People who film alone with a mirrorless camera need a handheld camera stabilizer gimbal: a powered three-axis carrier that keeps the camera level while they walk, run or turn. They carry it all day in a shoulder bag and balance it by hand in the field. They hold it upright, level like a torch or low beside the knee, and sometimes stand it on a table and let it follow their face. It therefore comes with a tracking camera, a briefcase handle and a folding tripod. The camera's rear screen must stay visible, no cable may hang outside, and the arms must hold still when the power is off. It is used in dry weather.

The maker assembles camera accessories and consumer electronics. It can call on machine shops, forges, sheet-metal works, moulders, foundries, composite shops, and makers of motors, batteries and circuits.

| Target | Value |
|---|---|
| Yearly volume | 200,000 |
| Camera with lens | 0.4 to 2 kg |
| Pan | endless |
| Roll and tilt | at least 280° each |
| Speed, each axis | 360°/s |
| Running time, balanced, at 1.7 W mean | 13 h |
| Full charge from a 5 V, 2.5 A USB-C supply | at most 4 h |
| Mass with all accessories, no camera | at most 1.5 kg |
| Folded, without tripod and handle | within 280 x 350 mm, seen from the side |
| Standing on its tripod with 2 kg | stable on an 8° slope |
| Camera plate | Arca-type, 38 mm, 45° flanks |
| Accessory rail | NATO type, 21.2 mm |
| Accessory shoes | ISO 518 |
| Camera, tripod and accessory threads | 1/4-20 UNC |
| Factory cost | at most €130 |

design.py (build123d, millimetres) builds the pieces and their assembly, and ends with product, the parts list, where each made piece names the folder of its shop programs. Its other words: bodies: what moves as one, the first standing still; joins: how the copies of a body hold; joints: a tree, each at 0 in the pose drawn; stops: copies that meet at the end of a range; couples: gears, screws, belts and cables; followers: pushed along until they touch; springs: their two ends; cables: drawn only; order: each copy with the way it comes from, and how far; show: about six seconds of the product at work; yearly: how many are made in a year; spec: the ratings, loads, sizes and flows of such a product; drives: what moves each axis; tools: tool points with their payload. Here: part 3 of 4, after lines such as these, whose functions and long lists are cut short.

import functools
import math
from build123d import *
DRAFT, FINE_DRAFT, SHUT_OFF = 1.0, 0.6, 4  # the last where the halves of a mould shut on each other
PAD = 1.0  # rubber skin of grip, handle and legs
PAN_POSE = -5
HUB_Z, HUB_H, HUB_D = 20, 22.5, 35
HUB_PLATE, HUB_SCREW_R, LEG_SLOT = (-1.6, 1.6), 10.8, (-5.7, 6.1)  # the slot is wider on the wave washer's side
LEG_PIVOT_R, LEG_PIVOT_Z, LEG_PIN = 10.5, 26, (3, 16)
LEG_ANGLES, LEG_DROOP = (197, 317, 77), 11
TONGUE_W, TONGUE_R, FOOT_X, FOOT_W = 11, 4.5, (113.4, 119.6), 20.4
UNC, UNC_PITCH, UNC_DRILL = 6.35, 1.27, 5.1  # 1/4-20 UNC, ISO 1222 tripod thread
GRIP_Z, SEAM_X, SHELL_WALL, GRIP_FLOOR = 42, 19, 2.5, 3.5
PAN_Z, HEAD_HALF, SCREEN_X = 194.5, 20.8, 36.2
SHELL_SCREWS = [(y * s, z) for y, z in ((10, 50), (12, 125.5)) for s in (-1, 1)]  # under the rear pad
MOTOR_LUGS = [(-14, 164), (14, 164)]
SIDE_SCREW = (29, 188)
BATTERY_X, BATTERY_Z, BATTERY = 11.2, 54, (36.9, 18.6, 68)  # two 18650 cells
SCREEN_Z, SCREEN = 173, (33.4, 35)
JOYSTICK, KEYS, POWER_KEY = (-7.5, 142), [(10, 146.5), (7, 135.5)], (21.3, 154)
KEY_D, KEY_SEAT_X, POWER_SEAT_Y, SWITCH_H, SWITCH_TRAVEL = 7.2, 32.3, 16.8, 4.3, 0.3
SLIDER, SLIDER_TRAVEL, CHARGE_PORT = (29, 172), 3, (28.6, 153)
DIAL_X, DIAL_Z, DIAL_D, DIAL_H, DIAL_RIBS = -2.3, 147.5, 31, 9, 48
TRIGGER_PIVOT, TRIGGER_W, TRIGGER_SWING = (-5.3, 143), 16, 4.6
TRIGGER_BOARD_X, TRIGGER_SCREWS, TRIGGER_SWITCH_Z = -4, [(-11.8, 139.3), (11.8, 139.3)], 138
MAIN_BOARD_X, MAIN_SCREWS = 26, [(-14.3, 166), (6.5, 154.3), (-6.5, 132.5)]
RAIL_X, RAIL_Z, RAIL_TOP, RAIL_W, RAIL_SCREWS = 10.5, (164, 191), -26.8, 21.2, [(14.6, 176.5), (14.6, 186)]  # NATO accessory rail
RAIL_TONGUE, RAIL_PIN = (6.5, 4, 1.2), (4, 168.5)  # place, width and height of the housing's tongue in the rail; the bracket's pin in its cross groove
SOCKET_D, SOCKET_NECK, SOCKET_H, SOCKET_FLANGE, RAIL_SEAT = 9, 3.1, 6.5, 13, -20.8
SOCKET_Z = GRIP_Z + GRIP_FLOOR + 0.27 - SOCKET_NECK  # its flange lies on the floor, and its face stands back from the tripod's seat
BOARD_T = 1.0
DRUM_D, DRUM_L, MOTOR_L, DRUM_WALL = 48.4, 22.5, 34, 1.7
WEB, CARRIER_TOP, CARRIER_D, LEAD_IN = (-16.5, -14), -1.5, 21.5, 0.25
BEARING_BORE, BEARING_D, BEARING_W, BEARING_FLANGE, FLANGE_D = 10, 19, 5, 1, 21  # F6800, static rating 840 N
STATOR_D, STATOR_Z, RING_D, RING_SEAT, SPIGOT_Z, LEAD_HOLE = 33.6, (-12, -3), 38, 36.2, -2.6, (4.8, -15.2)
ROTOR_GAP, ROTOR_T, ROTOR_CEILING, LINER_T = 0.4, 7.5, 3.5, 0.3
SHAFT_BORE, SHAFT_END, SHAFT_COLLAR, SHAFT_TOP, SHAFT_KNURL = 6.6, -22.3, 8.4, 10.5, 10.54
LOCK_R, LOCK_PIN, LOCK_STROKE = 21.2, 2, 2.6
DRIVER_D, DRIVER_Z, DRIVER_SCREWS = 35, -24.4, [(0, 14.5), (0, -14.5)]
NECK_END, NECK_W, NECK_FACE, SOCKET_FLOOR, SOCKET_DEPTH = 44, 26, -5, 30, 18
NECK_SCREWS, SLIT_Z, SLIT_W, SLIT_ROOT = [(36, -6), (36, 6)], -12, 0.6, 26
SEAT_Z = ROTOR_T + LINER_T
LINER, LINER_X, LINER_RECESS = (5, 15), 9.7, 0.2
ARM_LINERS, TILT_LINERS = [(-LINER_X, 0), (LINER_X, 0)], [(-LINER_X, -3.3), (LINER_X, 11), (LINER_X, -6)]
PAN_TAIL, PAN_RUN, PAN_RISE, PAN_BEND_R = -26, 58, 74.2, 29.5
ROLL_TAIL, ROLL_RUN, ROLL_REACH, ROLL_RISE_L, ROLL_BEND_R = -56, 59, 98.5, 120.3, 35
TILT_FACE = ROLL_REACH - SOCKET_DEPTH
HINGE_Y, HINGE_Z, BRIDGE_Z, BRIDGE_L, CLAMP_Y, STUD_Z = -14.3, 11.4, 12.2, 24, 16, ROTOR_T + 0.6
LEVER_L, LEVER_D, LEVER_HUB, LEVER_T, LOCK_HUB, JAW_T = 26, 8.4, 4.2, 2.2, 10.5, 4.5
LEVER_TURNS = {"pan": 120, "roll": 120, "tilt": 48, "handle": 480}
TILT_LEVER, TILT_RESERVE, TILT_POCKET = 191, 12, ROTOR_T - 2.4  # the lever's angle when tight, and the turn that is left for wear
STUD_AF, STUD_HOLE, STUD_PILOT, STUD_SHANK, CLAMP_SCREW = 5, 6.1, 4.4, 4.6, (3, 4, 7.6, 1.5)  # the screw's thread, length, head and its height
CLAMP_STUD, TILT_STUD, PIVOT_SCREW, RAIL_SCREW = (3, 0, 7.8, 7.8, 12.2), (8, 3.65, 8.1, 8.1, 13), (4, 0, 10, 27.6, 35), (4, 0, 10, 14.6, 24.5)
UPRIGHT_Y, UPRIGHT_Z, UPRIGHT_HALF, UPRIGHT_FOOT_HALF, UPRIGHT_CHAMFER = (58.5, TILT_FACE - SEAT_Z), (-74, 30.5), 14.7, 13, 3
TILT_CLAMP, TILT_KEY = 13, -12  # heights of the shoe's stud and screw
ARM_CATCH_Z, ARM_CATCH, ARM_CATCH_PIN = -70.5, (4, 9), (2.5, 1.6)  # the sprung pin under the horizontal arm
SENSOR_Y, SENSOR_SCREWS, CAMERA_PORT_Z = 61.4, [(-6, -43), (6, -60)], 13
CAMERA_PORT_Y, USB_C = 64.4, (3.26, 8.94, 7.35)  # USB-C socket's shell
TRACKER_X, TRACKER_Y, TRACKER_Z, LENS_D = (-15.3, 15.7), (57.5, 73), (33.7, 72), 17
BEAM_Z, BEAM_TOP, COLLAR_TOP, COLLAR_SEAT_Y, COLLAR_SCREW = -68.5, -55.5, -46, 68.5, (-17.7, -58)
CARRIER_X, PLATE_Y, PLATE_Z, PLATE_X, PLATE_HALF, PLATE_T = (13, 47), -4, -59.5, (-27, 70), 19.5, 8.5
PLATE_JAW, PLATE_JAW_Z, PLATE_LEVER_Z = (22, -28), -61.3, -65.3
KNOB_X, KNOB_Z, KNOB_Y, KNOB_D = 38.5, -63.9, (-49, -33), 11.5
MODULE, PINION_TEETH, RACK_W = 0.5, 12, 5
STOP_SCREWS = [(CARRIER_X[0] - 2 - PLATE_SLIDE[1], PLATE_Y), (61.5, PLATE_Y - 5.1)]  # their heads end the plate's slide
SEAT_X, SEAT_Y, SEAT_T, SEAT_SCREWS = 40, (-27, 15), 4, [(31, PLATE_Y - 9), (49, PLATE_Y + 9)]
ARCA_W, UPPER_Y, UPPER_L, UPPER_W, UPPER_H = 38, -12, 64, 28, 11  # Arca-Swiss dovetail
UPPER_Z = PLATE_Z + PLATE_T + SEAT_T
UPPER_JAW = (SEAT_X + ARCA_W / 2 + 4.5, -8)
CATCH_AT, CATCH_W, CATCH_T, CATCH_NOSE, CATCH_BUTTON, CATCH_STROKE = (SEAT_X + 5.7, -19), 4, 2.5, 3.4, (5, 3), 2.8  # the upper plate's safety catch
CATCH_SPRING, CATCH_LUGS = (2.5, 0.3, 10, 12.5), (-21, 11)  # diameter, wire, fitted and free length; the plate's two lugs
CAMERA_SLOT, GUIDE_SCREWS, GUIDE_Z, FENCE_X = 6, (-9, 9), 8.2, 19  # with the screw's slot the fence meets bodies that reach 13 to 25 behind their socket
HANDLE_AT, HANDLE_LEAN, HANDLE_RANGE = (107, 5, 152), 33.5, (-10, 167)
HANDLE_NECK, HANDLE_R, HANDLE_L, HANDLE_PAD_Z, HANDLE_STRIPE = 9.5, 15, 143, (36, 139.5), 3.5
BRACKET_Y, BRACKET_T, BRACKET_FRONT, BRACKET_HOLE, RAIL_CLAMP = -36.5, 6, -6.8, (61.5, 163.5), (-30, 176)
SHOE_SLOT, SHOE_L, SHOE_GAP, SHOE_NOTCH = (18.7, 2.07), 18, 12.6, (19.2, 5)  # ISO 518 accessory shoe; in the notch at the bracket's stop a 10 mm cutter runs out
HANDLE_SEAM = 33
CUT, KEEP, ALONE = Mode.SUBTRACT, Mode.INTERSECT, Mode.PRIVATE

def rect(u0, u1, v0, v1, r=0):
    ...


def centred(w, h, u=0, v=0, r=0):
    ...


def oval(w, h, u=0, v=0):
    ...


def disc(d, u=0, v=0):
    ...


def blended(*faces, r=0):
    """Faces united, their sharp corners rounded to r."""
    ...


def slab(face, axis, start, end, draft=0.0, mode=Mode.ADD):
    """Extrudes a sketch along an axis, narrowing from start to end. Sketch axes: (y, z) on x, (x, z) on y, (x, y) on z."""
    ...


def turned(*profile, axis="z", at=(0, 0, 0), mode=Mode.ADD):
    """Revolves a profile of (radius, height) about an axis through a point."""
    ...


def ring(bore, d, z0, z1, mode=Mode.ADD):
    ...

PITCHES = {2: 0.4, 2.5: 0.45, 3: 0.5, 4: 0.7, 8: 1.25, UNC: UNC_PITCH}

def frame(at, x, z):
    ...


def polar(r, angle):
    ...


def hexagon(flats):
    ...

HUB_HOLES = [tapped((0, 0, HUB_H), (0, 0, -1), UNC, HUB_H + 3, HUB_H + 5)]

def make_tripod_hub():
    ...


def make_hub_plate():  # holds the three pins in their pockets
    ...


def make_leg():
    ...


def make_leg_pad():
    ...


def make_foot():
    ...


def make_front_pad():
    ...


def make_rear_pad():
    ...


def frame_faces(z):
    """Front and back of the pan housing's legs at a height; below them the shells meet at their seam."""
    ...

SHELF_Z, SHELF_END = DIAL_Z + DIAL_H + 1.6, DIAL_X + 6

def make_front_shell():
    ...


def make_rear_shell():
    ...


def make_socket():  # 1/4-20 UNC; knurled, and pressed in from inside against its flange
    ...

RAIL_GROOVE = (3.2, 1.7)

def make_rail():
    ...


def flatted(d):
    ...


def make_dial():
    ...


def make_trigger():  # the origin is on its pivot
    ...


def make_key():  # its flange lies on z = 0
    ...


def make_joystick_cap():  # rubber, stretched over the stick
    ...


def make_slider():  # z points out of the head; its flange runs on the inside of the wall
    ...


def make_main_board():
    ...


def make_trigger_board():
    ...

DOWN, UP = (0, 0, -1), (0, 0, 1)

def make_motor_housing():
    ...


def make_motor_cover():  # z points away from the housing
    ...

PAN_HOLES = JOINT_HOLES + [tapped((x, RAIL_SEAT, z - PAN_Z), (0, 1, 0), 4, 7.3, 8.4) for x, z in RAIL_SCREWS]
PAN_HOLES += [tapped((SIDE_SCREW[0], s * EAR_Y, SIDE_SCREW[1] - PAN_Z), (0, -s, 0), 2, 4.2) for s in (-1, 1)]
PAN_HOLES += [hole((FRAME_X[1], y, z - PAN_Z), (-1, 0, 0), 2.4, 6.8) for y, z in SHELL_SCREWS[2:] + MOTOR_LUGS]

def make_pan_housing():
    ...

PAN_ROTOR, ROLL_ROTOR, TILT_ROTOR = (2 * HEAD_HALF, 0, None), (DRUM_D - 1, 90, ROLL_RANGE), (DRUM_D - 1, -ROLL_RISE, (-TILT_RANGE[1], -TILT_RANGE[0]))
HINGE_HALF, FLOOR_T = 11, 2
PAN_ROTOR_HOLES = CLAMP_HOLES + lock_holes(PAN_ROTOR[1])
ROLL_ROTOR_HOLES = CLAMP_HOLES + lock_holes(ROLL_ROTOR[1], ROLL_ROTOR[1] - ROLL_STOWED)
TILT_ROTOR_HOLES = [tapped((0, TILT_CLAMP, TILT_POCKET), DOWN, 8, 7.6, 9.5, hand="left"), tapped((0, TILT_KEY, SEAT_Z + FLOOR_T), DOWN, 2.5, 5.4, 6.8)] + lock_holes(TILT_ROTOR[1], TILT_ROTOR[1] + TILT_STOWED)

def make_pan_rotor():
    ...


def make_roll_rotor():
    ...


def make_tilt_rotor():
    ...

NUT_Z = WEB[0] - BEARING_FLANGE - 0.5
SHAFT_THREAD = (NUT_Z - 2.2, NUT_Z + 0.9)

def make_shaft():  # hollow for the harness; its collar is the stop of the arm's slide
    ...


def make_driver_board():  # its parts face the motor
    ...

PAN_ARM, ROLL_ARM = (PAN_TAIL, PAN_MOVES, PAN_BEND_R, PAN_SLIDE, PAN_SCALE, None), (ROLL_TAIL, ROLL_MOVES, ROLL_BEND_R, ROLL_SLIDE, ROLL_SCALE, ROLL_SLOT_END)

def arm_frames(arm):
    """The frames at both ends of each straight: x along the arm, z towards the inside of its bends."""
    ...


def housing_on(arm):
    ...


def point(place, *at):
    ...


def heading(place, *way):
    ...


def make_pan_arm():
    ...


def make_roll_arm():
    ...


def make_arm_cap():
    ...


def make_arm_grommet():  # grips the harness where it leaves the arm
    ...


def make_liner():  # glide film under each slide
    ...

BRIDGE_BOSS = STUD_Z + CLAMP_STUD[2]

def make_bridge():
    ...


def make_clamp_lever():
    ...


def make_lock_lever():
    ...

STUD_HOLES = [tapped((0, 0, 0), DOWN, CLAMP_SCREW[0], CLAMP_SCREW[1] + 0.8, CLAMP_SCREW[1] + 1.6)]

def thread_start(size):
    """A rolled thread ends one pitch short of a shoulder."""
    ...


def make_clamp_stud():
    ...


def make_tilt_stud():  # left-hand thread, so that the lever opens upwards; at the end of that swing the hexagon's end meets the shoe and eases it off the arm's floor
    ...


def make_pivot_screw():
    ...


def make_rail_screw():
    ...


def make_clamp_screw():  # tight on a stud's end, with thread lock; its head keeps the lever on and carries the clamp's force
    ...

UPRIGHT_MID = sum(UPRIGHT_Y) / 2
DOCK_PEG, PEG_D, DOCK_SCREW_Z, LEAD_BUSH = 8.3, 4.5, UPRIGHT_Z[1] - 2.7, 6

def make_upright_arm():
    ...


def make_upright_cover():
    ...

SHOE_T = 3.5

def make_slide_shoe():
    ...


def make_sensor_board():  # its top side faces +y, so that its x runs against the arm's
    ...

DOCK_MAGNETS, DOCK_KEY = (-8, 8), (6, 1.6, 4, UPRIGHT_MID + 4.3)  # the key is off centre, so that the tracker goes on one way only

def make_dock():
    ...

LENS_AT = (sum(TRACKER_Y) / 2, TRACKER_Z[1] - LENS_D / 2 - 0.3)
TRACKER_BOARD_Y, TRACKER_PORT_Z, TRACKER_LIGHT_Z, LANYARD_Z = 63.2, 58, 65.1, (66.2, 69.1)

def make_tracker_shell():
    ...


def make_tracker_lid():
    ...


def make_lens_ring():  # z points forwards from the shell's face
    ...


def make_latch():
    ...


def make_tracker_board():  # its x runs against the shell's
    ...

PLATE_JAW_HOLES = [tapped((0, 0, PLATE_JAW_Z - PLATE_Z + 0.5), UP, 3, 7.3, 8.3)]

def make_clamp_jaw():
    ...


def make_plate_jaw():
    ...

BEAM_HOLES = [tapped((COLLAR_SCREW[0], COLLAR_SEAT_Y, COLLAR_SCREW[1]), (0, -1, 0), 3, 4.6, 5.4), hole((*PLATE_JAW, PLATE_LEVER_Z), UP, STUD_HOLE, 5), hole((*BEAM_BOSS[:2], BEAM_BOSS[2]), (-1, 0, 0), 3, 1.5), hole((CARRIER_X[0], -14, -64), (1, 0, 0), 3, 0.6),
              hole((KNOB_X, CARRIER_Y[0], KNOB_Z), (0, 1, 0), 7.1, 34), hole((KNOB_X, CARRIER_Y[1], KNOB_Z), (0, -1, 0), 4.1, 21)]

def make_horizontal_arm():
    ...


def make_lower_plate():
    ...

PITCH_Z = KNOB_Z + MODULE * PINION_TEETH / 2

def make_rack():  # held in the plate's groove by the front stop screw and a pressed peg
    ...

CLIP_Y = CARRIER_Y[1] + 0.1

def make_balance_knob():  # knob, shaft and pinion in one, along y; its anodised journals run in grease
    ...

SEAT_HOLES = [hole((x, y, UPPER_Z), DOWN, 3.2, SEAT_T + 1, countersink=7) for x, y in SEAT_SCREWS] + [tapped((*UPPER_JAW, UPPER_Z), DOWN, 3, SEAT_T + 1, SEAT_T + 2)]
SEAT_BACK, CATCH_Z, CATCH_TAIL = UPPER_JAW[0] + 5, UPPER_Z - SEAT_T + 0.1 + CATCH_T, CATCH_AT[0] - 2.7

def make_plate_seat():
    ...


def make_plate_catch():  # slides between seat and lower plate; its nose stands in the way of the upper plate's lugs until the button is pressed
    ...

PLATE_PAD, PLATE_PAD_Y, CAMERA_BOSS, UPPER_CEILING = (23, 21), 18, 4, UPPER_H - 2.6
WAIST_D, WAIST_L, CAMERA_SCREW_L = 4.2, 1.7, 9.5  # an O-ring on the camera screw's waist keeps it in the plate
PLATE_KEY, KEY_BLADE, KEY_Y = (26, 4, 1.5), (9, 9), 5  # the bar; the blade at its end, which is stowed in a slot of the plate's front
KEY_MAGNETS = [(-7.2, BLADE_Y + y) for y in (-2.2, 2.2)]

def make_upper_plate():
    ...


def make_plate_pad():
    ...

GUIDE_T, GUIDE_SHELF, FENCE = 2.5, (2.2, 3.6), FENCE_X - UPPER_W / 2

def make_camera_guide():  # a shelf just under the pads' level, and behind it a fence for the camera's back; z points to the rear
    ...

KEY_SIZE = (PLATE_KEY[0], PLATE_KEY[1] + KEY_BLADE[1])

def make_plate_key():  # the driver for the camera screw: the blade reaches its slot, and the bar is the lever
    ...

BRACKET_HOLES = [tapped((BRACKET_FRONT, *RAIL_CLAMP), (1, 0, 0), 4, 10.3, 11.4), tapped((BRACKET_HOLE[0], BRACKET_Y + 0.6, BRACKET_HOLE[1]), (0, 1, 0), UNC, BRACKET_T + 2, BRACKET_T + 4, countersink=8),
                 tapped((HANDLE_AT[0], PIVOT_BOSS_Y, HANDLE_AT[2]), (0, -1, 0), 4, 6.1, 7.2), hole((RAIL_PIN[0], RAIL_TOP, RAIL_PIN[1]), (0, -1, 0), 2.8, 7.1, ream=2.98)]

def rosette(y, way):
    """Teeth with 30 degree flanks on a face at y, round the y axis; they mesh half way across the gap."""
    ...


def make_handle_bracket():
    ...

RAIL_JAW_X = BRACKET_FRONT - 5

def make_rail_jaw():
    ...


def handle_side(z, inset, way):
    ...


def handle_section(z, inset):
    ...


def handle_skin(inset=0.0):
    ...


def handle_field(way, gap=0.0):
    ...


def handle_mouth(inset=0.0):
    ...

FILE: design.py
def handle_core(reach=0):
    sizes = [(8, 25, 10, 3), (23, 25.4, 13, 4), (35, 29.4, 25.2, 11.5), (124, 31.2, 26.9, 12.4)]
    sections = [centred(w, h, r=r).outer_wire().translate((0, 0, z)) for z, w, h, r in sizes] + [handle_mouth().outer_wire().translate((0, 0, HANDLE_L))]
    return Solid.make_loft(sections, True) - slab(disc(26.6), "y", -9, 9, mode=ALONE) + slab(handle_mouth(), "z", HANDLE_L, HANDLE_L + 1 + reach, mode=ALONE)


@functools.cache
def make_handle_body():  # the origin is on its pivot
    side = handle_side(0, 0, 1)
    about_pivot = lambda *profile, mode=Mode.ADD: add(turned(*profile, axis="y", mode=ALONE).rotate(Axis.Y, 70), mode=mode)
    with BuildPart() as body:
        add(handle_skin())
        add(Solid.revolve(Face(Wire([*side, Edge.make_line(side[0] @ 0, side[-1] @ 0)])), 180, Axis.Y))
        about_pivot((0, 2 - HANDLE_NECK), (13.7, 2 - HANDLE_NECK), (13.5, -HANDLE_NECK), (0, -HANDLE_NECK))
        about_pivot((0, HANDLE_NECK - 2), (7, HANDLE_NECK - 2), (6.3, HANDLE_NECK), (0, HANDLE_NECK))
        for way in (-1, 1):
            add(handle_field(way) - handle_skin(PAD), mode=CUT)
        add(handle_core(), mode=CUT)
        seam = Solid.extrude(Face(handle_section(HANDLE_SEAM, 0.3)), (0, 0, 0.4))
        add(slab(centred(50, 50), "z", HANDLE_SEAM, HANDLE_SEAM + 0.4, mode=ALONE) - seam, mode=CUT)
        about_pivot((4.8, -10), (11.7, -10), (11.3, HANDLE_NECK - 3.6, 2), (5.1, HANDLE_NECK - 3.6), mode=CUT)
        about_pivot((0, -10), (2.55, -10), (2.4, 0), (2.55, 10), (0, 10), mode=CUT)
        add(rosette(-HANDLE_NECK, -1))
    return body.part


def handle_pad(way):
    with BuildPart() as pad:
        add(handle_skin() & handle_field(way, 0.15))
        add(handle_skin(PAD), mode=CUT)
    return pad.part


def make_handle_upper_pad():
    return handle_pad(-1)


def make_handle_lower_pad():
    return handle_pad(1)


CAP_SOCKET_X, CAP_T, CAP_H, CAP_SHOE_X = 7.5, 2.2, 6, -19


def cap_shoe(reach=0):
    """Formed by a polished core without draft."""
    return slab(centred(*SHOE_SLOT, 0, CAP_H - 2.5), "x", CAP_SHOE_X + SHOE_L, CAP_SHOE_X - 6 - reach, mode=ALONE)


def make_handle_cap():  # with an accessory shoe and a 1/4-20 socket
    with BuildPart() as cap:
        add(Solid.make_loft([handle_section(HANDLE_L, inset).translate((0, 0, z - HANDLE_L)) for z, inset in ((0, 0), (CAP_T, 0.9))], True))
        slab(blended(rect(CAP_SHOE_X, CAP_SHOE_X + SHOE_L + 2, -11.8, 11.8, 2.5), oval(24, 16, 4)), "z", 0, CAP_H, 3)
        slab(rect(-25, CAP_SHOE_X + SHOE_L, -SHOE_GAP / 2, SHOE_GAP / 2), "z", CAP_H, CAP_T + 1, mode=CUT)
        add(cap_shoe(), mode=CUT)
        slab(handle_mouth(0.1), "z", 0, -2.5, 12)
        slab(handle_mouth(1.8), "z", -2.5, 0, DRAFT, CUT)
        slab(disc(SOCKET_FLANGE + 0.3, CAP_SOCKET_X), "z", -3, CAP_H - SOCKET_NECK, FINE_DRAFT, CUT)
        slab(disc(SOCKET_D, CAP_SOCKET_X), "z", 0, CAP_H, mode=CUT)
    return cap.part


# ---------------------------------------------------------------- bought parts
def plain(bore, d, z0, z1):
    with BuildPart() as piece:
        ring(bore, d, z0, z1)
    return piece.part


def block(face, z0, z1):
    with BuildPart() as piece:
        slab(face, "z", z0, z1)
    return piece.part


def pan_screw(d, length, head, high, point=0.0):
    with BuildPart() as screw:
        tip = [(d / 2, point - length), (0.2, -length)] if point else [(d / 2, 0.25 - length), (d / 2 - 0.25, -length)]
        turned((0, high), (0.3 * head, high), (head / 2, 0.42 * high), (head / 2, 0), (d / 2, 0), *tip, (0, -length))
        slab(hexagon(0.6 * d), "z", high, 0.35 * high, mode=CUT)
    return screw.part


def flat_screw(d, length):
    with BuildPart() as screw:
        turned((0, 0), (1.12 * d, 0), (d / 2, -0.62 * d), (d / 2, 0.25 - length), (d / 2 - 0.25, -length), (0, -length))
        slab(hexagon(0.62 * d), "z", 0, -0.45 * d, mode=CUT)
    return screw.part


def tapping_screw(length):
    return pan_screw(2.2, length, 4.2, 1.83, 1.76)


def inch_screw(length, head, high, drive):
    with BuildPart() as screw:
        turned((0, high), (head / 2 - 0.5, high), (head / 2, high - 0.5), (head / 2, 0), (UNC / 2, 0), (UNC / 2, 0.6 - length), (UNC / 2 - 0.6, -length), (0, -length))
        slab(drive, "z", high, high - 1.9, mode=CUT)
    return screw.part


def camera_screw():
    with BuildPart() as screw:
        add(inch_screw(CAMERA_SCREW_L, 11, 3.5, centred(12, PLATE_KEY[2] + 0.2)))
        ring(WAIST_D, UNC + 1, -CAMERA_BOSS, WAIST_L - CAMERA_BOSS, CUT)
    return screw.part


def o_ring(bore, cord):
    with BuildPart() as piece:
        Torus((bore + cord) / 2, cord / 2)
    return piece.part


def stator():
    with BuildPart() as piece:
        ring(CARRIER_D + 0.04, STATOR_D, *STATOR_Z)
        for k in range(24):
            add(slab(rect(12.4, 15.8, -1.25, 1.25, 0.5), "z", STATOR_Z[0] - 1.4, STATOR_Z[1] + 1.4, mode=ALONE).rotate(Axis.Z, 15 * k))
    return piece.part


def magnet_ring():
    with BuildPart() as piece:
        ring(RING_SEAT, RING_D, STATOR_Z[0] - 0.4, ROTOR_GAP)
        ring(STATOR_D + 0.6, RING_SEAT + 0.2, *STATOR_Z)
    return piece.part


def bearing_outer():  # the flange's underside lies on z = 0
    top, low = BEARING_FLANGE, BEARING_FLANGE - BEARING_W
    with BuildPart() as piece:
        turned((6.5, top - 0.3), (8.4, top - 0.3), (8.4, top), (FLANGE_D / 2, top), (FLANGE_D / 2, 0), (BEARING_D / 2, 0), (BEARING_D / 2, low), (8.4, low), (8.4, low + 0.3), (6.5, low + 0.3))
    return piece.part


def shaft_nut():
    with BuildPart() as nut:
        slab(hexagon(12), "z", NUT_Z - 2, NUT_Z)
        slab(disc(10), "z", NUT_Z - 2, NUT_Z, mode=CUT)
    return nut.part


def lock_actuator():
    with BuildPart() as case:
        slab(centred(6.2, 7.2, LOCK_R, 0, 0.6), "z", WEB[0], WEB[0] - 9.5)
        slab(disc(LOCK_PIN + 0.06, LOCK_R), "z", WEB[0], WEB[0] - 7, mode=CUT)
    return case.part


SLIP_RING = (DRIVER_Z - BOARD_T, -8, -2)


def slip_ring_case():
    with BuildPart() as case:
        turned((0, SLIP_RING[0] - 1), (4.2, SLIP_RING[0] - 1), (4.2, SLIP_RING[0]), (3.1, SLIP_RING[0]), (3.1, SLIP_RING[1] - 0.05), (0, SLIP_RING[1] - 0.05))
    return case.part


def screen():
    with BuildPart() as piece:
        slab(centred(*SCREEN, r=2.5), "z", 0, -1)
        slab(centred(23, 28, r=1), "z", -1, -3.2)
    return piece.part


def switch_case(plan):
    with BuildPart() as piece:
        slab(plan, "z", 0, 3.5)
        slab(disc(3.56), "z", 3.5, 2 - SWITCH_TRAVEL, mode=CUT)
    return piece.part


def slide_switch():
    with BuildPart() as piece:
        slab(rect(-2, 1.5, -5.5, 5.5), "z", -5.6, -1.7)
        slab(centred(1.56, 1.5 + 2 * SLIDER_TRAVEL), "z", -1.7, -4, mode=CUT)
    return piece.part


STICK_PIVOT = 2.2


def joystick_base():
    with BuildPart() as piece:
        slab(centred(12, 12, r=1), "z", 0, 3.8)
        with Locations((0, 0, STICK_PIVOT)):
            Sphere(1.75, mode=CUT)
        turned((0, STICK_PIVOT), (1.08, STICK_PIVOT), (1.62, 4), (0, 4), mode=CUT)
    return piece.part


def joystick_stick():
    with BuildPart() as piece:
        with Locations((0, 0, STICK_PIVOT)):
            Sphere(1.7)
        slab(disc(2), "z", STICK_PIVOT, 9.2)
    return piece.part


def dial_encoder():
    with BuildPart() as piece:
        slab(centred(10, 10, r=1), "z", SHELF_Z + 0.87, SHELF_Z + 4.5)
        turned((0, SHELF_Z + 1), (2.95, SHELF_Z + 1), (2.95, SHELF_Z - 0.9), (4.5, SHELF_Z - 0.9), (4.5, SHELF_Z - 1.4), (0, SHELF_Z - 1.4))
        slab(disc(4.06), "z", SHELF_Z - 1.4, SHELF_Z + 3, mode=CUT)
    return piece.part


def encoder_shaft():
    with BuildPart() as piece:
        slab(disc(4), "z", DIAL_Z + DIAL_H, SHELF_Z + 2.95)
        slab(flatted(4).face(), "z", DIAL_Z + DIAL_H, DIAL_Z + DIAL_H - 5)
    return piece.part


def lens_glass():
    with BuildPart() as glass:
        turned((0, 1.8), (7.45, 1.8), (7.45, 2.8), (3.4, 2.8), (2.6, 2.3), (0, 2.6))
    return glass.part


def usb_socket():  # its mouth lies on z = 0
    with BuildPart() as piece:
        slab(oval(*USB_C[:2]), "z", 0, -USB_C[2])
        slab(oval(2.56, 8.34), "z", 0, -6.2, mode=CUT)
        slab(centred(0.7, 6.7), "z", -6.2, -1.7)
    return piece.part


def plunger_case():  # its mouth lies on z = 0
    with BuildPart() as case:
        slab(disc(ARM_CATCH[0]), "z", 0, -ARM_CATCH[1])
        slab(disc(ARM_CATCH_PIN[0] + 0.06), "z", 0, -3 - ARM_CATCH_PIN[1], mode=CUT)
    return case.part


def make_catch_spring():
    d, wire, fitted, _ = CATCH_SPRING
    return plain(d - 2 * wire, d, 0, fitted)

def e_clip():
    with BuildPart() as clip:
        ring(3.2, 7, 0, 0.6)
        slab(rect(0, 5, -1.35, 1.35), "z", 0, 0.6, mode=CUT)
    return clip.part


# ---------------------------------------------------------------- where everything stands
FLIP = Rot(180, 0, 0)
X, Y, Z = (1, 0, 0), (0, 1, 0), (0, 0, 1)
NX, NY = (-1, 0, 0), (0, -1, 0)
HUB = Pos(0, 0, HUB_Z) * Rot(0, 0, LEG_ANGLES[0])
LEGS = [Rot(0, 0, a) * Pos(LEG_PIVOT_R, 0, LEG_PIVOT_Z) * Rot(0, LEG_DROOP, 0) for a in LEG_ANGLES]
PAN_CASE = Pos(0, 0, PAN_Z)
PAN_OUT = PAN_CASE * Rot(0, 0, PAN_POSE)
PAN_LINK = PAN_OUT * Pos(0, 0, SEAT_Z)
ROLL_CASE = PAN_LINK * housing_on(PAN_ARM)
ROLL_OUT = ROLL_CASE * Rot(0, 0, -ROLL_ROTOR[1])
ROLL_LINK = ROLL_OUT * Pos(0, 0, SEAT_Z)
TILT_CASE = ROLL_LINK * housing_on(ROLL_ARM)
TOP = Pos(*point(ROLL_LINK, 0, 0, ROLL_RISE_L)) * Rot(0, 0, PAN_POSE)
TILT_OUT = TOP * frame((0, TILT_FACE, 0), X, NY)
CASES, OUTS = [PAN_CASE, ROLL_CASE, TILT_CASE], [PAN_OUT, ROLL_OUT, TILT_OUT]
BEARING_SEATS = [case * seat for case in CASES for seat in (Pos(0, 0, CARRIER_TOP), Pos(0, 0, WEB[0]) * FLIP)]
HANDLE = Pos(*HANDLE_AT) * Rot(0, HANDLE_LEAN, 0)
HANDLE_CAP = HANDLE * Pos(0, 0, HANDLE_L)
UPPER = TOP * Pos(SEAT_X, UPPER_Y, UPPER_Z)
GUIDE = UPPER * frame((UPPER_W / 2 + 0.06, 0, GUIDE_Z), Y, X)
CATCH, ARM_PLUNGER = TOP * Pos(*CATCH_AT, CATCH_Z), TOP * frame((0, UPRIGHT_Y[0], ARM_CATCH_Z), X, NY)
SPRING = TOP * frame((CATCH_TAIL, CATCH_AT[1], CATCH_Z - CATCH_T / 2), Y, NX)
LENS = TOP * frame((TRACKER_X[0], *LENS_AT), Y, NX)
SHOE = TILT_OUT * Pos(0, 0, SEAT_Z + FLOOR_T)
KNOB = TOP * Pos(KNOB_X, 0, KNOB_Z)
COLLAR_JAW = TOP * frame((COLLAR_SCREW[0], COLLAR_SEAT_Y, COLLAR_SCREW[1]), X, Y)
SEAT_JAW = TOP * frame((*UPPER_JAW, UPPER_Z), NX, Z)
LEVERS = [*[out * Pos(0, CLAMP_Y, ROTOR_T + 0.05) * Rot(0, 0, 8) for out in OUTS[:2]], TILT_OUT * Pos(0, TILT_CLAMP, SEAT_Z + FLOOR_T + SHOE_T - TILT_STUD[2]) * Rot(0, 0, TILT_LEVER),
          TOP * Pos(*PLATE_JAW, PLATE_LEVER_Z - LEVER_HUB) * Rot(0, 0, -90), COLLAR_JAW * Pos(0, 0, JAW_T) * Rot(0, 0, -110), SEAT_JAW * Pos(0, 0, JAW_T + LEVER_HUB) * Rot(0, 0, -65) * Rot(0, 180, 0)]
LOCK_LEVERS = [frame((HANDLE_AT[0], HANDLE_AT[1] + HANDLE_NECK, HANDLE_AT[2]), (0.25, 0, -1), Y), frame((RAIL_JAW_X, *RAIL_CLAMP), (0, -0.45, 1), NX)]
STUD_ENDS = [*[lever * Pos(0, 0, BRIDGE_BOSS - ROTOR_T - 0.05) for lever in LEVERS[:2]], LEVERS[2] * Pos(0, 0, TILT_STUD[2]), LEVERS[3] * FLIP, LEVERS[4] * Pos(0, 0, LEVER_HUB), LEVERS[5] * FLIP,
             *[lever * Pos(0, 0, LOCK_HUB) for lever in LOCK_LEVERS]]
MAIN = frame((MAIN_BOARD_X, 0, 0), Y, X)
TRIGGER_PCB = frame((TRIGGER_BOARD_X + BOARD_T, 0, 0), NY, NX)
TRIGGER = Pos(TRIGGER_PIVOT[0], 0, TRIGGER_PIVOT[1])
TRIGGER_SWITCH = TRIGGER_PCB * Pos(0, TRIGGER_SWITCH_Z, BOARD_T)
STICK = MAIN * Pos(*JOYSTICK, BOARD_T)
SLIDER_AT = frame((SLIDER[0], HEAD_HALF - SHELL_WALL - 0.25, SLIDER[1]), NX, Y) * Rot(0, 0, 180)
KEY_SEATS = [*[frame((KEY_SEAT_X, y, z), Y, X) for y, z in KEYS], frame((POWER_KEY[0], POWER_SEAT_Y, POWER_KEY[1]), X, Y)]
KEY_SWITCHES = [seat * Pos(0, 0, -1 - SWITCH_H) for seat in KEY_SEATS]
SENSOR = TOP * frame((0, SENSOR_Y, 0), NX, Y)
STUD_L = 28.6  # tight in the hub's thread, and 4.5 proud of it as ISO 1222 asks: the whole tripod is turned into the socket

if __name__ == "__main__":
    leg, leg_pad, foot, key, socket = make_leg(), make_leg_pad(), make_foot(), make_key(), make_socket()
    housing, cover, shaft, driver, bridge = make_motor_housing(), make_motor_cover(), make_shaft(), make_driver_board(), make_bridge()
    arm_cap, liner, lever, clamp_screw, lock_lever = make_arm_cap(), make_liner(), make_clamp_lever(), make_clamp_screw(), make_lock_lever()
    latch, clamp_jaw, plate_pad, clamp_stud = make_latch(), make_clamp_jaw(), make_plate_pad(), make_clamp_stud()
    winding, magnets, outer_ring, inner_ring = stator(), magnet_ring(), bearing_outer(), plain(BEARING_BORE, 12.9, BEARING_FLANGE - BEARING_W, BEARING_FLANGE)
    wave_washer, nut, encoder_magnet = plain(10.1, 12.8, NUT_Z, NUT_Z + 0.5), shaft_nut(), plain(9.02, 13, SHAFT_END + 0.1, SHAFT_END + 1.6)
    actuator, lock_pin = lock_actuator(), block(disc(LOCK_PIN, LOCK_R), WEB[0] - 7, -0.2)
    leg_pin, hinge_pin, magnet = block(disc(LEG_PIN[0]), 0, LEG_PIN[1]), pan_screw(2.5, 22, 4.7, 1.4), block(disc(4), 0, 1.5)
    long_tapping, short_tapping, board_screw = tapping_screw(9.5), tapping_screw(6.5), pan_screw(2, 5, 4, 1.6)
    neck_screw, rail_fixing, panel_screw, seat_screw = pan_screw(2.5, 18, 4.7, 1.4), flat_screw(4, 12), flat_screw(2, 6), flat_screw(3, 8)
    stop_screw, dock_screw, switch, plunger = pan_screw(2, 6, 4, 1.6), flat_screw(2, 8), switch_case(centred(6, 6)), block(disc(3.5), 2, SWITCH_H)
    leg_washer, hub_screw, frame_screw, grommet = plain(3.2, 7, 0, 0.5), pan_screw(2.9, 9.5, 5.5, 2.41, 2.32), tapping_screw(16), make_arm_grommet()
    assembly = Compound(children=[
        Location() * make_front_shell(),  # Front shell-1
        Location() * make_rear_shell(),  # Rear shell-1
        Location() * make_front_pad(),  # Front pad-1
        Location() * make_rear_pad(),  # Rear pad-1
        *[place * socket for place in (Pos(0, 0, SOCKET_Z), HANDLE_CAP * Pos(CAP_SOCKET_X, 0, CAP_H) * FLIP)],  # Socket
        Location() * make_rail(),  # Rail-1
        *[frame((x, RAIL_TOP + 0.12, z), X, NY) * rail_fixing for x, z in RAIL_SCREWS],  # Rail fixing screw
        Pos(BATTERY_X, 0, BATTERY_Z) * block(oval(*BATTERY[:2]), 0, BATTERY[2]),  # Battery-1
        *[frame((SEAM_X + 2, y, z), Y, X) * long_tapping for y, z in SHELL_SCREWS[:2]],  # Shell screw
        *[frame((x, y, z), Y, X) * frame_screw for x, places in ((SEAM_X + 2, SHELL_SCREWS[2:]), (frame_faces(MOTOR_LUGS[0][1])[1], MOTOR_LUGS)) for y, z in places],  # Frame screw
        *[frame((SIDE_SCREW[0], s * (HEAD_HALF - 0.35), SIDE_SCREW[1]), X, (0, s, 0)) * panel_screw for s in (-1, 1)],  # Panel screw
        MAIN * make_main_board(),  # Main board-1
        *[MAIN * Pos(y, z) * FLIP * short_tapping for y, z in MAIN_SCREWS],  # Main board screw
        frame((SCREEN_X, 0, SCREEN_Z), Y, X) * screen(),  # Screen-1
        *[place * key for place in KEY_SEATS],  # Key
        *[place * switch for place in KEY_SWITCHES[:2]],  # Key switch
        *[place * plunger for place in KEY_SWITCHES[:2]],  # Key switch plunger
        KEY_SWITCHES[2] * switch_case(rect(-3, MAIN_BOARD_X - POWER_KEY[0], -3, 3)),  # Power switch-1
        KEY_SWITCHES[2] * plunger,  # Power switch plunger-1
        SLIDER_AT * make_slider(),  # Slider-1
        SLIDER_AT * slide_switch(),  # Mode switch-1
        SLIDER_AT * block(centred(1.5, 1.5), -3.95, -0.05),  # Mode switch lever-1
        STICK * joystick_base(),  # Joystick-1
        STICK * joystick_stick(),  # Joystick stick-1
        STICK * Pos(0, 0, 6.2) * make_joystick_cap(),  # Joystick cap-1
        Pos(DIAL_X, 0, DIAL_Z) * make_dial(),  # Dial-1
        Pos(DIAL_X, 0, 0) * dial_encoder(),  # Dial encoder-1
        Pos(DIAL_X, 0, 0) * encoder_shaft(),  # Dial encoder shaft-1
        TRIGGER * make_trigger(),  # Trigger-1
        TRIGGER_PCB * make_trigger_board(),  # Trigger board-1
        TRIGGER_SWITCH * switch,  # Trigger switch-1
        TRIGGER_SWITCH * plunger,  # Trigger switch plunger-1
        *[TRIGGER_PCB * Pos(y, z) * FLIP * short_tapping for y, z in TRIGGER_SCREWS],  # Trigger board screw
        HUB * make_tripod_hub(),  # Tripod hub-1
        HUB * make_hub_plate(),  # Hub plate-1
        *[HUB * Pos(*polar(HUB_SCREW_R, a), HUB_PLATE[0]) * FLIP * hub_screw for a in (60, 180, 300)],  # Hub screw
        HUB * Pos(0, 0, HUB_PLATE[0]) * FLIP * inch_screw(STUD_L, 9.6, 2.2, hexagon(4)),  # Tripod stud-1
        *[place * leg for place in LEGS],  # Leg
        *[place * leg_pad for place in LEGS],  # Leg pad
        *[place * foot for place in LEGS],  # Foot
        *[place * frame((0, -LEG_PIN[1] / 2, 0), X, Y) * leg_pin for place in LEGS],  # Leg pin
        *[place * frame((0, TONGUE_W / 2, 0), X, Y) * leg_washer for place in LEGS],  # Leg washer
        PAN_CASE * make_pan_housing(),  # Pan housing-1
        *[case * housing for case in CASES[1:]],  # Motor housing
        *[case * Pos(0, 0, -DRUM_L) * FLIP * cover for case in CASES[1:]],  # Motor cover
        *[case * Pos(x, y, NECK_FACE + 1) * neck_screw for case in CASES[1:] for x, y in NECK_SCREWS],  # Neck screw
        *[case * winding for case in CASES],  # Stator
        *[out * magnets for out in OUTS],  # Magnet ring
        *[seat * outer_ring for seat in BEARING_SEATS],  # Bearing outer ring
        *[seat * inner_ring for seat in BEARING_SEATS],  # Bearing inner ring
        *[out * shaft for out in OUTS],  # Shaft
        *[out * wave_washer for out in OUTS],  # Wave washer
        *[out * nut for out in OUTS],  # Shaft nut
        *[out * encoder_magnet for out in OUTS],  # Encoder magnet
        *[case * actuator for case in CASES],  # Lock actuator
        *[case * lock_pin for case in CASES],  # Lock pin
        *[case * Pos(0, 0, DRIVER_Z - BOARD_T) * driver for case in CASES],  # Driver board
        *[case * Pos(x, y, DRIVER_Z - BOARD_T) * FLIP * board_screw for case in CASES for x, y in DRIVER_SCREWS],  # Driver screw
        PAN_CASE * slip_ring_case(),  # Slip ring-1
        PAN_OUT * block(disc(SHAFT_BORE - 0.06), *SLIP_RING[1:]),  # Slip ring rotor-1
        PAN_OUT * make_pan_rotor(),  # Pan rotor-1
        ROLL_OUT * make_roll_rotor(),  # Roll rotor-1
        TILT_OUT * make_tilt_rotor(),  # Tilt rotor-1
        *[out * Pos(x, y, ROTOR_T - LINER_RECESS) * liner for out, places in zip(OUTS, (ARM_LINERS, ARM_LINERS, TILT_LINERS)) for x, y in places],  # Liner
        *[out * bridge for out in OUTS[:2]],  # Bridge
        *[out * frame((HINGE_HALF - 0.06, HINGE_Y, HINGE_Z), Y, X) * hinge_pin for out in OUTS[:2]],  # Bridge pin
        *[place * lever for place in LEVERS],  # Clamp lever
        *[STUD_ENDS[n] * clamp_stud for n in (0, 1, 3, 4, 5)],  # Clamp stud
        STUD_ENDS[2] * make_tilt_stud(),  # Tilt stud-1
        *[place * clamp_screw for place in STUD_ENDS],  # Clamp screw
        PAN_LINK * make_pan_arm(),  # Pan arm-1
        ROLL_LINK * make_roll_arm(),  # Roll arm-1
        *[link * Pos(tail, 0, 0) * arm_cap for link, tail in ((PAN_LINK, PAN_TAIL), (ROLL_LINK, ROLL_TAIL))],  # Arm cap
        *[link * arm_frames(arm)[-1][1] * grommet for link, arm in ((PAN_LINK, PAN_ARM), (ROLL_LINK, ROLL_ARM))],  # Arm grommet
        TOP * make_upright_arm(),  # Upright arm-1
        TOP * make_upright_cover(),  # Upright cover-1
        ARM_PLUNGER * plunger_case(),  # Arm catch-1
        ARM_PLUNGER * block(disc(ARM_CATCH_PIN[0]), -3, ARM_CATCH_PIN[1]),  # Arm catch pin-1
        SHOE * make_slide_shoe(),  # Slide shoe-1
        SHOE * Pos(0, TILT_KEY, SHOE_T - 0.1) * flat_screw(2.5, 8),  # Shoe screw-1
        SENSOR * make_sensor_board(),  # Sensor board-1
        *[SENSOR * Pos(-x, z) * FLIP * board_screw for x, z in SENSOR_SCREWS],  # Sensor screw
        TOP * frame((UPRIGHT_HALF - 0.15, CAMERA_PORT_Y, CAMERA_PORT_Z), Y, X) * usb_socket(),  # Camera socket-1
        TOP * Pos(0, UPRIGHT_MID, UPRIGHT_Z[1]) * plain(1.2, LEAD_BUSH, -4.4, -0.4),  # Lead bush-1
        TOP * make_dock(),  # Dock-1
        *[TOP * frame((s * (UPRIGHT_HALF - 0.11), UPRIGHT_MID, DOCK_SCREW_Z), Y, (s, 0, 0)) * dock_screw for s in (-1, 1)],  # Dock screw
        TOP * Pos(0, UPRIGHT_MID, TRACKER_Z[0]) * block(centred(8, 3), -2.5, 0),  # Dock contacts-1
        *[TOP * Pos(x, UPRIGHT_MID, TRACKER_Z[0] + z) * magnet for z in (-1.5, 0) for x in DOCK_MAGNETS],  # Dock magnet
        TOP * make_tracker_shell(),  # Tracker shell-1
        TOP * make_tracker_lid(),  # Tracker lid-1
        TOP * frame((0, TRACKER_BOARD_Y, 0), NX, Y) * make_tracker_board(),  # Tracker board-1
        TOP * Pos(0, UPRIGHT_MID, TRACKER_Z[0]) * block(centred(8, 3), 0, 2.5),  # Tracker contacts-1
        LENS * make_lens_ring(),  # Lens ring-1
        LENS * lens_glass(),  # Lens glass-1
        LENS * block(disc(8.96), -11, 1.6),  # Camera module-1
        *[TOP * Pos(0, UPRIGHT_MID, 0) * Rot(0, 0, a) * latch for a in (0, 180)],  # Latch
        TOP * make_horizontal_arm(),  # Horizontal arm-1
        *[place * clamp_jaw for place in (COLLAR_JAW, SEAT_JAW)],  # Clamp jaw
        TOP * frame((*PLATE_JAW, PLATE_Z), Y, Z) * make_plate_jaw(),  # Plate jaw-1
        KNOB * make_balance_knob(),  # Balance knob-1
        KNOB * frame((0, CLIP_Y + 0.05, 0), Z, Y) * e_clip(),  # Knob clip-1
        TOP * make_lower_plate(),  # Lower plate-1
        TOP * make_rack(),  # Rack-1
        *[TOP * Pos(*at, z) * FLIP * stop_screw for at, z in zip(STOP_SCREWS, (PITCH_Z - MODULE, PLATE_Z))],  # Stop screw
        TOP * make_plate_seat(),  # Plate seat-1
        *[TOP * Pos(x, y, UPPER_Z - 0.14) * seat_screw for x, y in SEAT_SCREWS],  # Seat screw
        CATCH * make_plate_catch(),  # Plate catch-1
        SPRING * make_catch_spring(),  # Catch spring-1
        UPPER * make_upper_plate(),  # Upper plate-1
        *[UPPER * Pos(0, s * PLATE_PAD_Y, UPPER_H - 0.5) * plate_pad for s in (-1, 1)],  # Plate pad
        UPPER * Pos(0, 0, UPPER_H - CAMERA_BOSS) * FLIP * camera_screw(),  # Camera screw-1
        UPPER * Pos(0, 0, UPPER_H - WAIST_L / 2) * o_ring(WAIST_D, 1.5),  # Retaining ring-1
        GUIDE * make_camera_guide(),  # Camera guide-1
        *[GUIDE * Pos(y, 0, GUIDE_T) * stop_screw for y in GUIDE_SCREWS],  # Guide screw
        UPPER * frame((KEY_SIZE[1] / 2 - PLATE_KEY[1] - UPPER_W / 2 - 0.1, KEY_Y, UPPER_CEILING), Y, DOWN) * make_plate_key(),  # Plate key-1
        *[UPPER * Pos(*at, UPPER_CEILING) * block(disc(3), 0, 1) for at in KEY_MAGNETS],  # Key magnet
        Location() * make_handle_bracket(),  # Handle bracket-1
        frame((RAIL_PIN[0], RAIL_TOP + RAIL_GROOVE[1] - 0.2, RAIL_PIN[1]), X, NY) * block(disc(3), 0, 8),  # Rail pin-1
        Location() * make_rail_jaw(),  # Rail jaw-1
        *[place * lock_lever for place in LOCK_LEVERS],  # Lock lever
        STUD_ENDS[6] * make_pivot_screw(),  # Pivot screw-1
        STUD_ENDS[7] * make_rail_screw(),  # Rail screw-1
        HANDLE * make_handle_body(),  # Handle body-1
        HANDLE * make_handle_upper_pad(),  # Handle upper pad-1
        HANDLE * make_handle_lower_pad(),  # Handle lower pad-1
        HANDLE_CAP * make_handle_cap(),  # Handle cap-1
    ])


# ---------------------------------------------------------------- the product
LIGHT, RUBBER, DARK_PAINT, LIGHT_PAINT, ANODISED = "#9b9592 plastic", "#787169 rubber", "#4f4b4d paint", "#979190 paint", "#595257 anodised aluminium"
CAST, PROFILE, NYLON, SHELL = "aluminium A380", "aluminium 6063-T6", "PA6-GF30", "PC-ABS"
MADE = {
    (SHELL, LIGHT): ["Front shell", "Rear shell", "Motor cover", "Key", "Slider", "Dial", "Trigger", "Arm cap", "Upright cover", "Tracker shell", "Tracker lid", "Lens ring", "Camera guide"],
    (SHELL, "#55525a plastic"): ["Dock"],
    (NYLON, LIGHT): ["Tripod hub", "Leg", "Handle body", "Handle cap"],
    (NYLON, "#8f8884 plastic"): ["Rack"],
    (SHELL, "#8f8884 plastic"): ["Latch"],
    ("rubber NBR", RUBBER): ["Front pad", "Rear pad", "Handle upper pad", "Handle lower pad", "Foot"],
    ("rubber NBR", "#a39e9a rubber"): ["Leg pad", "Joystick cap"],
    ("rubber NBR", "#77726f rubber"): ["Plate pad", "Arm grommet"],
    (CAST, LIGHT_PAINT): ["Pan housing", "Motor housing", "Hub plate"],
    (CAST, DARK_PAINT): ["Pan rotor", "Roll rotor", "Tilt rotor", "Bridge", "Clamp lever", "Lock lever", "Upright arm", "Horizontal arm", "Upper plate", "Handle bracket", "Rail jaw", "Plate catch"],
    (CAST, "aluminium"): ["Slide shoe"],
    (PROFILE, ANODISED): ["Pan arm", "Roll arm", "Rail", "Lower plate", "Plate seat", "Clamp jaw", "Plate jaw"],
    ("aluminium 6061-T6", ANODISED): ["Balance knob"],
    ("stainless steel 303", "stainless steel"): ["Shaft", "Socket"],
    ("bolt steel 23MnB4", "nickel"): ["Clamp screw", "Clamp stud", "Tilt stud", "Pivot screw", "Rail screw"],
    ("spring steel", "steel"): ["Catch spring"],
    ("stainless steel 420", "stainless steel"): ["Plate key"],
    ("PET", "white plastic"): ["Liner"],
    ("FR4", "green"): ["Main board", "Trigger board", "Driver board", "Sensor board", "Tracker board"],
}
pieces = {name: {"folder": name.lower().replace(" ", "_"), "material": material, "finish": finish} for (material, finish), names in MADE.items() for name in names}


def thread(male, d, pitch, start, end):
    return {"male": male, "d": d, "pitch": pitch, "from": list(start), "to": list(end)}


def bought(what, finish, material, grams, **more):
    return {"bought": what, "finish": finish, "material": material, "grams": grams, **more}


STUDS = {"Clamp stud": CLAMP_STUD, "Tilt stud": TILT_STUD, "Pivot screw": PIVOT_SCREW, "Rail screw": RAIL_SCREW}
for name, holes in {"Tripod hub": HUB_HOLES, "Pan housing": PAN_HOLES, "Pan rotor": PAN_ROTOR_HOLES, "Roll rotor": ROLL_ROTOR_HOLES, "Tilt rotor": TILT_ROTOR_HOLES, "Plate jaw": PLATE_JAW_HOLES, "Horizontal arm": BEAM_HOLES,
                    "Plate seat": SEAT_HOLES, "Handle bracket": BRACKET_HOLES, **dict.fromkeys(STUDS, STUD_HOLES)}.items():
    pieces[name]["threads"] = [thread(False, h["tap"], PITCHES[h["tap"]], h["at"], [a + b * h["tap_depth"] for a, b in zip(h["at"], h["along"])]) for h in holes if "tap" in h]
for name, size in STUDS.items():
    pieces[name]["threads"].append(thread(True, size[0], PITCHES[size[0]], (0, 0, -thread_start(size)), (0, 0, -size[4])))
pieces["Clamp screw"]["threads"] = [thread(True, CLAMP_SCREW[0], PITCHES[CLAMP_SCREW[0]], (0, 0, -PITCHES[CLAMP_SCREW[0]]), (0, 0, -CLAMP_SCREW[1]))]
pieces["Shaft"]["threads"] = [thread(True, 10, 0.75, (0, 0, SHAFT_THREAD[0]), (0, 0, SHAFT_THREAD[1]))]
pieces["Socket"]["threads"] = [thread(False, UNC, UNC_PITCH, (0, 0, 0), (0, 0, SOCKET_H))]

MOTOR = "frameless outer-rotor gimbal motor 38 x 9, 24 slots 28 poles, 7.2 V, 3.3 ohm, 0.15 N m at 1.35 A, peak 0.24 N m at 2.2 A"
BEARING, LOCK = "flanged ball bearing F6800ZZ 10 x 19 x 5", "miniature geared lead screw actuator 6 x 7, 7.2 V 0.15 A, 2 N, with 2 mm locking pin"
SLIP, STICK_UNIT, ENCODER = "capsule slip ring 6.5 mm, 12 circuits of 1 A", "two-axis thumb joystick 12 x 12, 10 k, self-centring", "rotary encoder 10 x 10, 24 pulses, 4 mm flatted shaft"
MODE_SWITCH, TRIGGER_UNIT = "three-position slide switch, side lever, with detents, 12 V 0.3 A", "tactile switch 6 x 6 x 4.3, surface mount, 2.6 N, 0.3 travel"
PLUNGER = "smooth spring plunger 4 x 9 with a flat 2.5 mm pin, stroke 1.6, 2 to 4 N"
KEY_UNIT, POWER_UNIT = "SMD push switch with 3.5 mm actuator, 1.6 N, 12 V 50 mA", "tactile switch 6 x 6, right angle, 1.6 N"
pieces |= {
    "Stator": bought(MOTOR, "copper", "steel", 35), "Magnet ring": bought(MOTOR, "blackened steel", "steel", 18),
    "Bearing outer ring": bought(BEARING, "steel", "steel", 3.9), "Bearing inner ring": bought(BEARING, "steel", "steel", 1.7),
    "Arm catch": bought(PLUNGER, "stainless steel", "steel", 0.6), "Arm catch pin": bought(PLUNGER, "stainless steel", "steel", 0.2),
    "Lock actuator": bought(LOCK, "steel", "steel", 2), "Lock pin": bought(LOCK, "steel", "steel", 0.6),
    "Slip ring": bought(SLIP, "black plastic", "PBT", 1.5), "Slip ring rotor": bought(SLIP, "black plastic", "PBT", 0.5),
    "Joystick": bought(STICK_UNIT, "black plastic", "PBT", 1), "Joystick stick": bought(STICK_UNIT, "steel", "steel", 0.2),
    "Dial encoder": bought(ENCODER, "black plastic", "PBT", 1), "Dial encoder shaft": bought(ENCODER, "steel", "steel", 0.8),
    "Mode switch": bought(MODE_SWITCH, "steel", "PBT", 0.4), "Mode switch lever": bought(MODE_SWITCH, "black plastic", "PBT", 0.02),
    "Trigger switch": bought(TRIGGER_UNIT, "black plastic", "PBT", 0.2), "Trigger switch plunger": bought(TRIGGER_UNIT, "black plastic", "PBT", 0.03),
    "Key switch": bought(KEY_UNIT, "black plastic", "PBT", 0.2), "Key switch plunger": bought(KEY_UNIT, "black plastic", "PBT", 0.03),
    "Power switch": bought(POWER_UNIT, "black plastic", "PBT", 0.4), "Power switch plunger": bought(POWER_UNIT, "black plastic", "PBT", 0.03),
    "Camera socket": bought("USB-C panel socket with four leads and its CC resistors, 5 V 0.5 A", "steel", "steel", 0.8), "Lead bush": bought("slit nylon cable bush 6 x 1.2 x 4", "white plastic", "PA6", 0.1),
    "Wave washer": bought("wave spring washer 10 x 13, free height 1.0, 25 N at 0.5", "steel", "spring steel", 0.1),
    "Shaft nut": bought("thin panel nut M10x0.75, hexagon 12, 2 thick", "brass", "brass", 0.8, threads=[thread(False, 10, 0.75, (0, 0, NUT_Z - 2), (0, 0, NUT_Z))]),
    "Encoder magnet": bought("ring magnet 13 x 9 x 1.5, diametric, bonded NdFeB", "nickel", "magnet", 0.8),
    "Battery": bought("lithium-ion battery pack, two 18650 cells, 7.2 V 3100 mAh, 8 A, with protection board, thermistor and plug", "#2a6fd0 plastic", "battery", 98),
    "Screen": bought("1.4 inch colour touch screen with cover glass, SPI, 3.3 V 0.1 W", "#151515 plastic", "glass", 6),
    "Camera module": bought("wide-angle camera module 9 mm, 2 megapixel, 3.3 V 0.2 W", "#101014 plastic", "PC", 1.2),
    "Lens glass": bought("smoked cover lens 15 x 1", "#1a1a20 plastic", "glass", 0.4),
    "Dock contacts": bought("spring pin connector, 4 poles, 2 A", "gold", "PBT", 0.2), "Tracker contacts": bought("contact pad block, 4 poles, 2 A", "gold", "PBT", 0.2),

    "Tripod stud": bought("low head socket screw 1/4-20 UNC x 1 1/8", "stainless steel", "steel", 7, threads=[thread(True, UNC, UNC_PITCH, (0, 0, 0), (0, 0, -STUD_L))]),
    "Camera screw": bought("camera screw 1/4-20 UNC x 3/8", "stainless steel", "steel", 4, threads=[thread(True, UNC, UNC_PITCH, (0, 0, -CAMERA_BOSS), (0, 0, -CAMERA_SCREW_L))]),
    "Leg washer": bought("wave spring washer 3.2 x 7, free height 1.1, 40 N at 0.5", "steel", "spring steel", 0.03),
    "Retaining ring": bought("O-ring 4 x 1.5, NBR", "black rubber", "rubber NBR", 0.04),
    **{name: {"bought": size} for name, size in {
        "Hub screw": "TAPPING 2.9x9.5", "Frame screw": "TAPPING 2.2x16", "Shell screw": "TAPPING 2.2x9.5",
        "Main board screw": "TAPPING 2.2x6.5", "Trigger board screw": "TAPPING 2.2x6.5", "Driver screw": "ISO7045 M2x5", "Sensor screw": "ISO7045 M2x5", "Stop screw": "ISO7045 M2x6",
        "Neck screw": "ISO7380 M2.5x18", "Rail fixing screw": "ISO10642 M4x12", "Shoe screw": "ISO10642 M2.5x8", "Panel screw": "ISO10642 M2x6", "Guide screw": "ISO7045 M2x6", "Seat screw": "ISO10642 M3x8",
        "Dock screw": "ISO10642 M2x8", "Leg pin": "ISO2338 3x16", "Rail pin": "ISO2338 3x8", "Bridge pin": "ISO7380 M2.5x22", "Dock magnet": "MAGNET 4x1.5", "Key magnet": "MAGNET 3x1", "Knob clip": "DIN6799 3.2"}.items()},
}


def named(text):
    """Copies from a list such as "Leg-1, Neck screw-1-2"; a bare name is its first copy."""
    copies = []
    for item in text.split(", "):
        name, *numbers = item.split("-")
        copies += [f"{name}-{n}" for n in numbers or [1]]
    return copies


def bearings(n):
    return f"{2 * n - 1}-{2 * n}"


def fixed_half(n):
    return f"Motor housing-{n - 1}, Motor cover-{n - 1}, Neck screw-{bearings(n - 1)}, Stator-{n}, Bearing outer ring-{bearings(n)}, Lock actuator-{n}, Driver board-{n}, Driver screw-{bearings(n)}"


def turning_half(n):
    return f"{ROTORS[n - 1]}, Magnet ring-{n}, Shaft-{n}, Bearing inner ring-{bearings(n)}, Wave washer-{n}, Shaft nut-{n}, Encoder magnet-{n}, {LINERS[n - 1]}"


AXES, ROTORS, HOUSINGS = ("pan", "roll", "tilt"), ("Pan rotor-1", "Roll rotor-1", "Tilt rotor-1"), ("Pan housing-1", "Motor housing-1", "Motor housing-2")
LINERS, LEVER_STUDS = ("Liner-1-2", "Liner-3-4", "Liner-5-6-7"), named("Clamp stud-1-2, Tilt stud, Clamp stud-3-4-5, Pivot screw, Rail screw")
STANDS_ON, PLUNGERS = ("grip", "pan arm", "roll arm"), named("Key switch plunger-1-2, Power switch plunger")
bodies = {name: named(copies) for name, copies in {
    "grip": "Front shell",
    "pan rotor": turning_half(1) + ", Slip ring rotor, Bridge-1, Bridge pin-1",
    "pan arm": "Pan arm, Arm cap-1, Arm grommet-1, " + fixed_half(2),
    "roll rotor": turning_half(2) + ", Bridge-2, Bridge pin-2",
    "roll arm": "Roll arm, Arm cap-2, Arm grommet-2, " + fixed_half(3),
    "tilt rotor": turning_half(3) + ", Slide shoe, Shoe screw",
    "tilt arm": "Upright arm, Upright cover, Arm catch, Sensor board, Sensor screw-1-2, Camera socket, Lead bush, Dock, Dock screw-1-2, Dock contacts, Dock magnet-1-2-3-4, Tracker shell, Tracker lid, Tracker board, Tracker contacts, "
                "Lens ring, Lens glass, Camera module, Latch-1-2, Horizontal arm, Clamp jaw-1, Clamp lever-4-5, Clamp stud-3-4, Clamp screw-4-5, Plate jaw",
    "plates": "Lower plate, Rack, Stop screw-1-2, Plate seat, Seat screw-1-2, Clamp jaw-2, Clamp lever-6, Clamp stud-5, Clamp screw-6, Catch spring, Upper plate, Plate pad-1-2, Camera screw, Retaining ring, Camera guide, Guide screw-1-2, Plate key, Key magnet-1-2",
    "plate catch": "Plate catch", "arm catch": "Arm catch pin",
    "knob": "Balance knob, Knob clip",
    **{f"{axis} lever": f"{LEVER_STUDS[n - 1]}, Clamp screw-{n}, Clamp lever-{n}" for n, axis in enumerate(AXES, 1)},
    **{f"{axis} lock": f"Lock pin-{n}" for n, axis in enumerate(AXES, 1)},
    **{f"leg {n}": f"Leg-{n}, Leg pad-{n}, Foot-{n}" for n in (1, 2, 3)},
    "handle": "Handle body, Handle upper pad, Handle lower pad, Handle cap, Socket-2",
    "handle lever": "Pivot screw, Clamp screw-7, Lock lever-1",
    "dial": "Dial, Dial encoder shaft", "trigger": "Trigger", "trigger plunger": "Trigger switch plunger",
    **{f"key {n}": f"Key-{n}" for n in (1, 2, 3)}, **{f"plunger {n}": copy for n, copy in enumerate(PLUNGERS, 1)},
    "slider": "Slider, Mode switch lever", "joystick": "Joystick stick, Joystick cap",
}.items()}


def join(how, first, others):
    return [[named(first)[0], other, how] for other in named(others)]


joins = [
    *join("glue", "Front shell", "Front pad, Dial encoder"), *join("glue", "Rear shell", "Rear pad, Screen"), *join("press", "Socket-1", "Front shell"),
    *join("solder", "Main board", "Key switch-1-2, Power switch, Mode switch, Joystick"), *join("solder", "Trigger board", "Trigger switch"),
    *join("press", "Dial", "Dial encoder shaft"), *join("press", "Joystick cap", "Joystick stick"),
    *join("glue", "Slip ring", "Driver board-1"), *join("glue", "Slip ring rotor", "Shaft-1"),
    *join("glue", "Upright arm", "Upright cover, Camera socket, Lead bush, Arm catch"),
    *join("glue", "Dock", "Dock contacts, Dock magnet-1-2"), *join("glue", "Tracker shell", "Tracker lid, Tracker board, Tracker contacts, Dock magnet-3-4, Lens ring, Camera module"),
    *join("glue", "Tracker shell", "Latch-1-2"), *join("glue", "Lens ring", "Lens glass"), *join("magnet", "Dock magnet-1", "Dock magnet-3"), *join("magnet", "Dock magnet-2", "Dock magnet-4"), *join("snap", "Dock", "Latch-1-2"),
    *join("glue", "Upper plate", "Plate pad-1-2, Key magnet-1-2"), *join("magnet", "Plate key", "Key magnet-1-2"), *join("press", "Camera screw", "Retaining ring"),
    *join("glue", "Handle body", "Handle upper pad, Handle lower pad, Handle cap"), *join("press", "Socket-2", "Handle cap"),
    *join("press", "Lower plate", "Rack"), *join("press", "Handle bracket", "Rail pin"),
    *[[copy, f"Clamp screw-{n}", "glue"] for n, copy in enumerate(LEVER_STUDS, 1)],  # thread lock of medium strength: the screw comes out to set the lever again
]
for n, rotor, case in zip((1, 2, 3), ROTORS, HOUSINGS):
    joins += join("glue", case, f"Stator-{n}, Lock actuator-{n}") + join("press", case, f"Bearing outer ring-{bearings(n)}") + join("glue", rotor, f"Magnet ring-{n}")
    joins += join("press", f"Shaft-{n}", rotor) + join("glue", f"Leg-{n}", f"Leg pad-{n}, Foot-{n}")
    joins += join("glue", f"Shaft-{n}", f"Bearing inner ring-{bearings(n)}, Shaft nut-{n}, Encoder magnet-{n}")  # rings bonded under the washer's preload; thread lock on the nut
for n, arm in ((1, "Pan arm"), (2, "Roll arm")):
    joins += join("glue", arm, f"Arm cap-{n}") + join("press", arm, f"Arm grommet-{n}") + join("glue", f"Motor housing-{n}", f"Motor cover-{n}") + join("clamp", f"Motor housing-{n}", arm)


def joint(name, kind, on, place, way, travel=None, moves=None, **more):
    return {"name": name, "type": kind, "on": on, "moves": moves or name, "at": point(place, 0, 0, 0), "axis": heading(place, *way), **({"range": list(travel)} if travel else {}), **more}


def lever_joint(name, on, stud_end, pitch):
    return joint(name, "screw", on, stud_end, Z if pitch > 0 else DOWN, (0, LEVER_TURNS[name.split()[0]]), pitch=pitch)


def balance(name, on, moves, place, way, travel, held_by):
    return joint(f"{name} balance", "slide", on, place, way, travel, moves, after={f"{name} lever": LEVER_TURNS[name]}, holds_by=named(held_by))
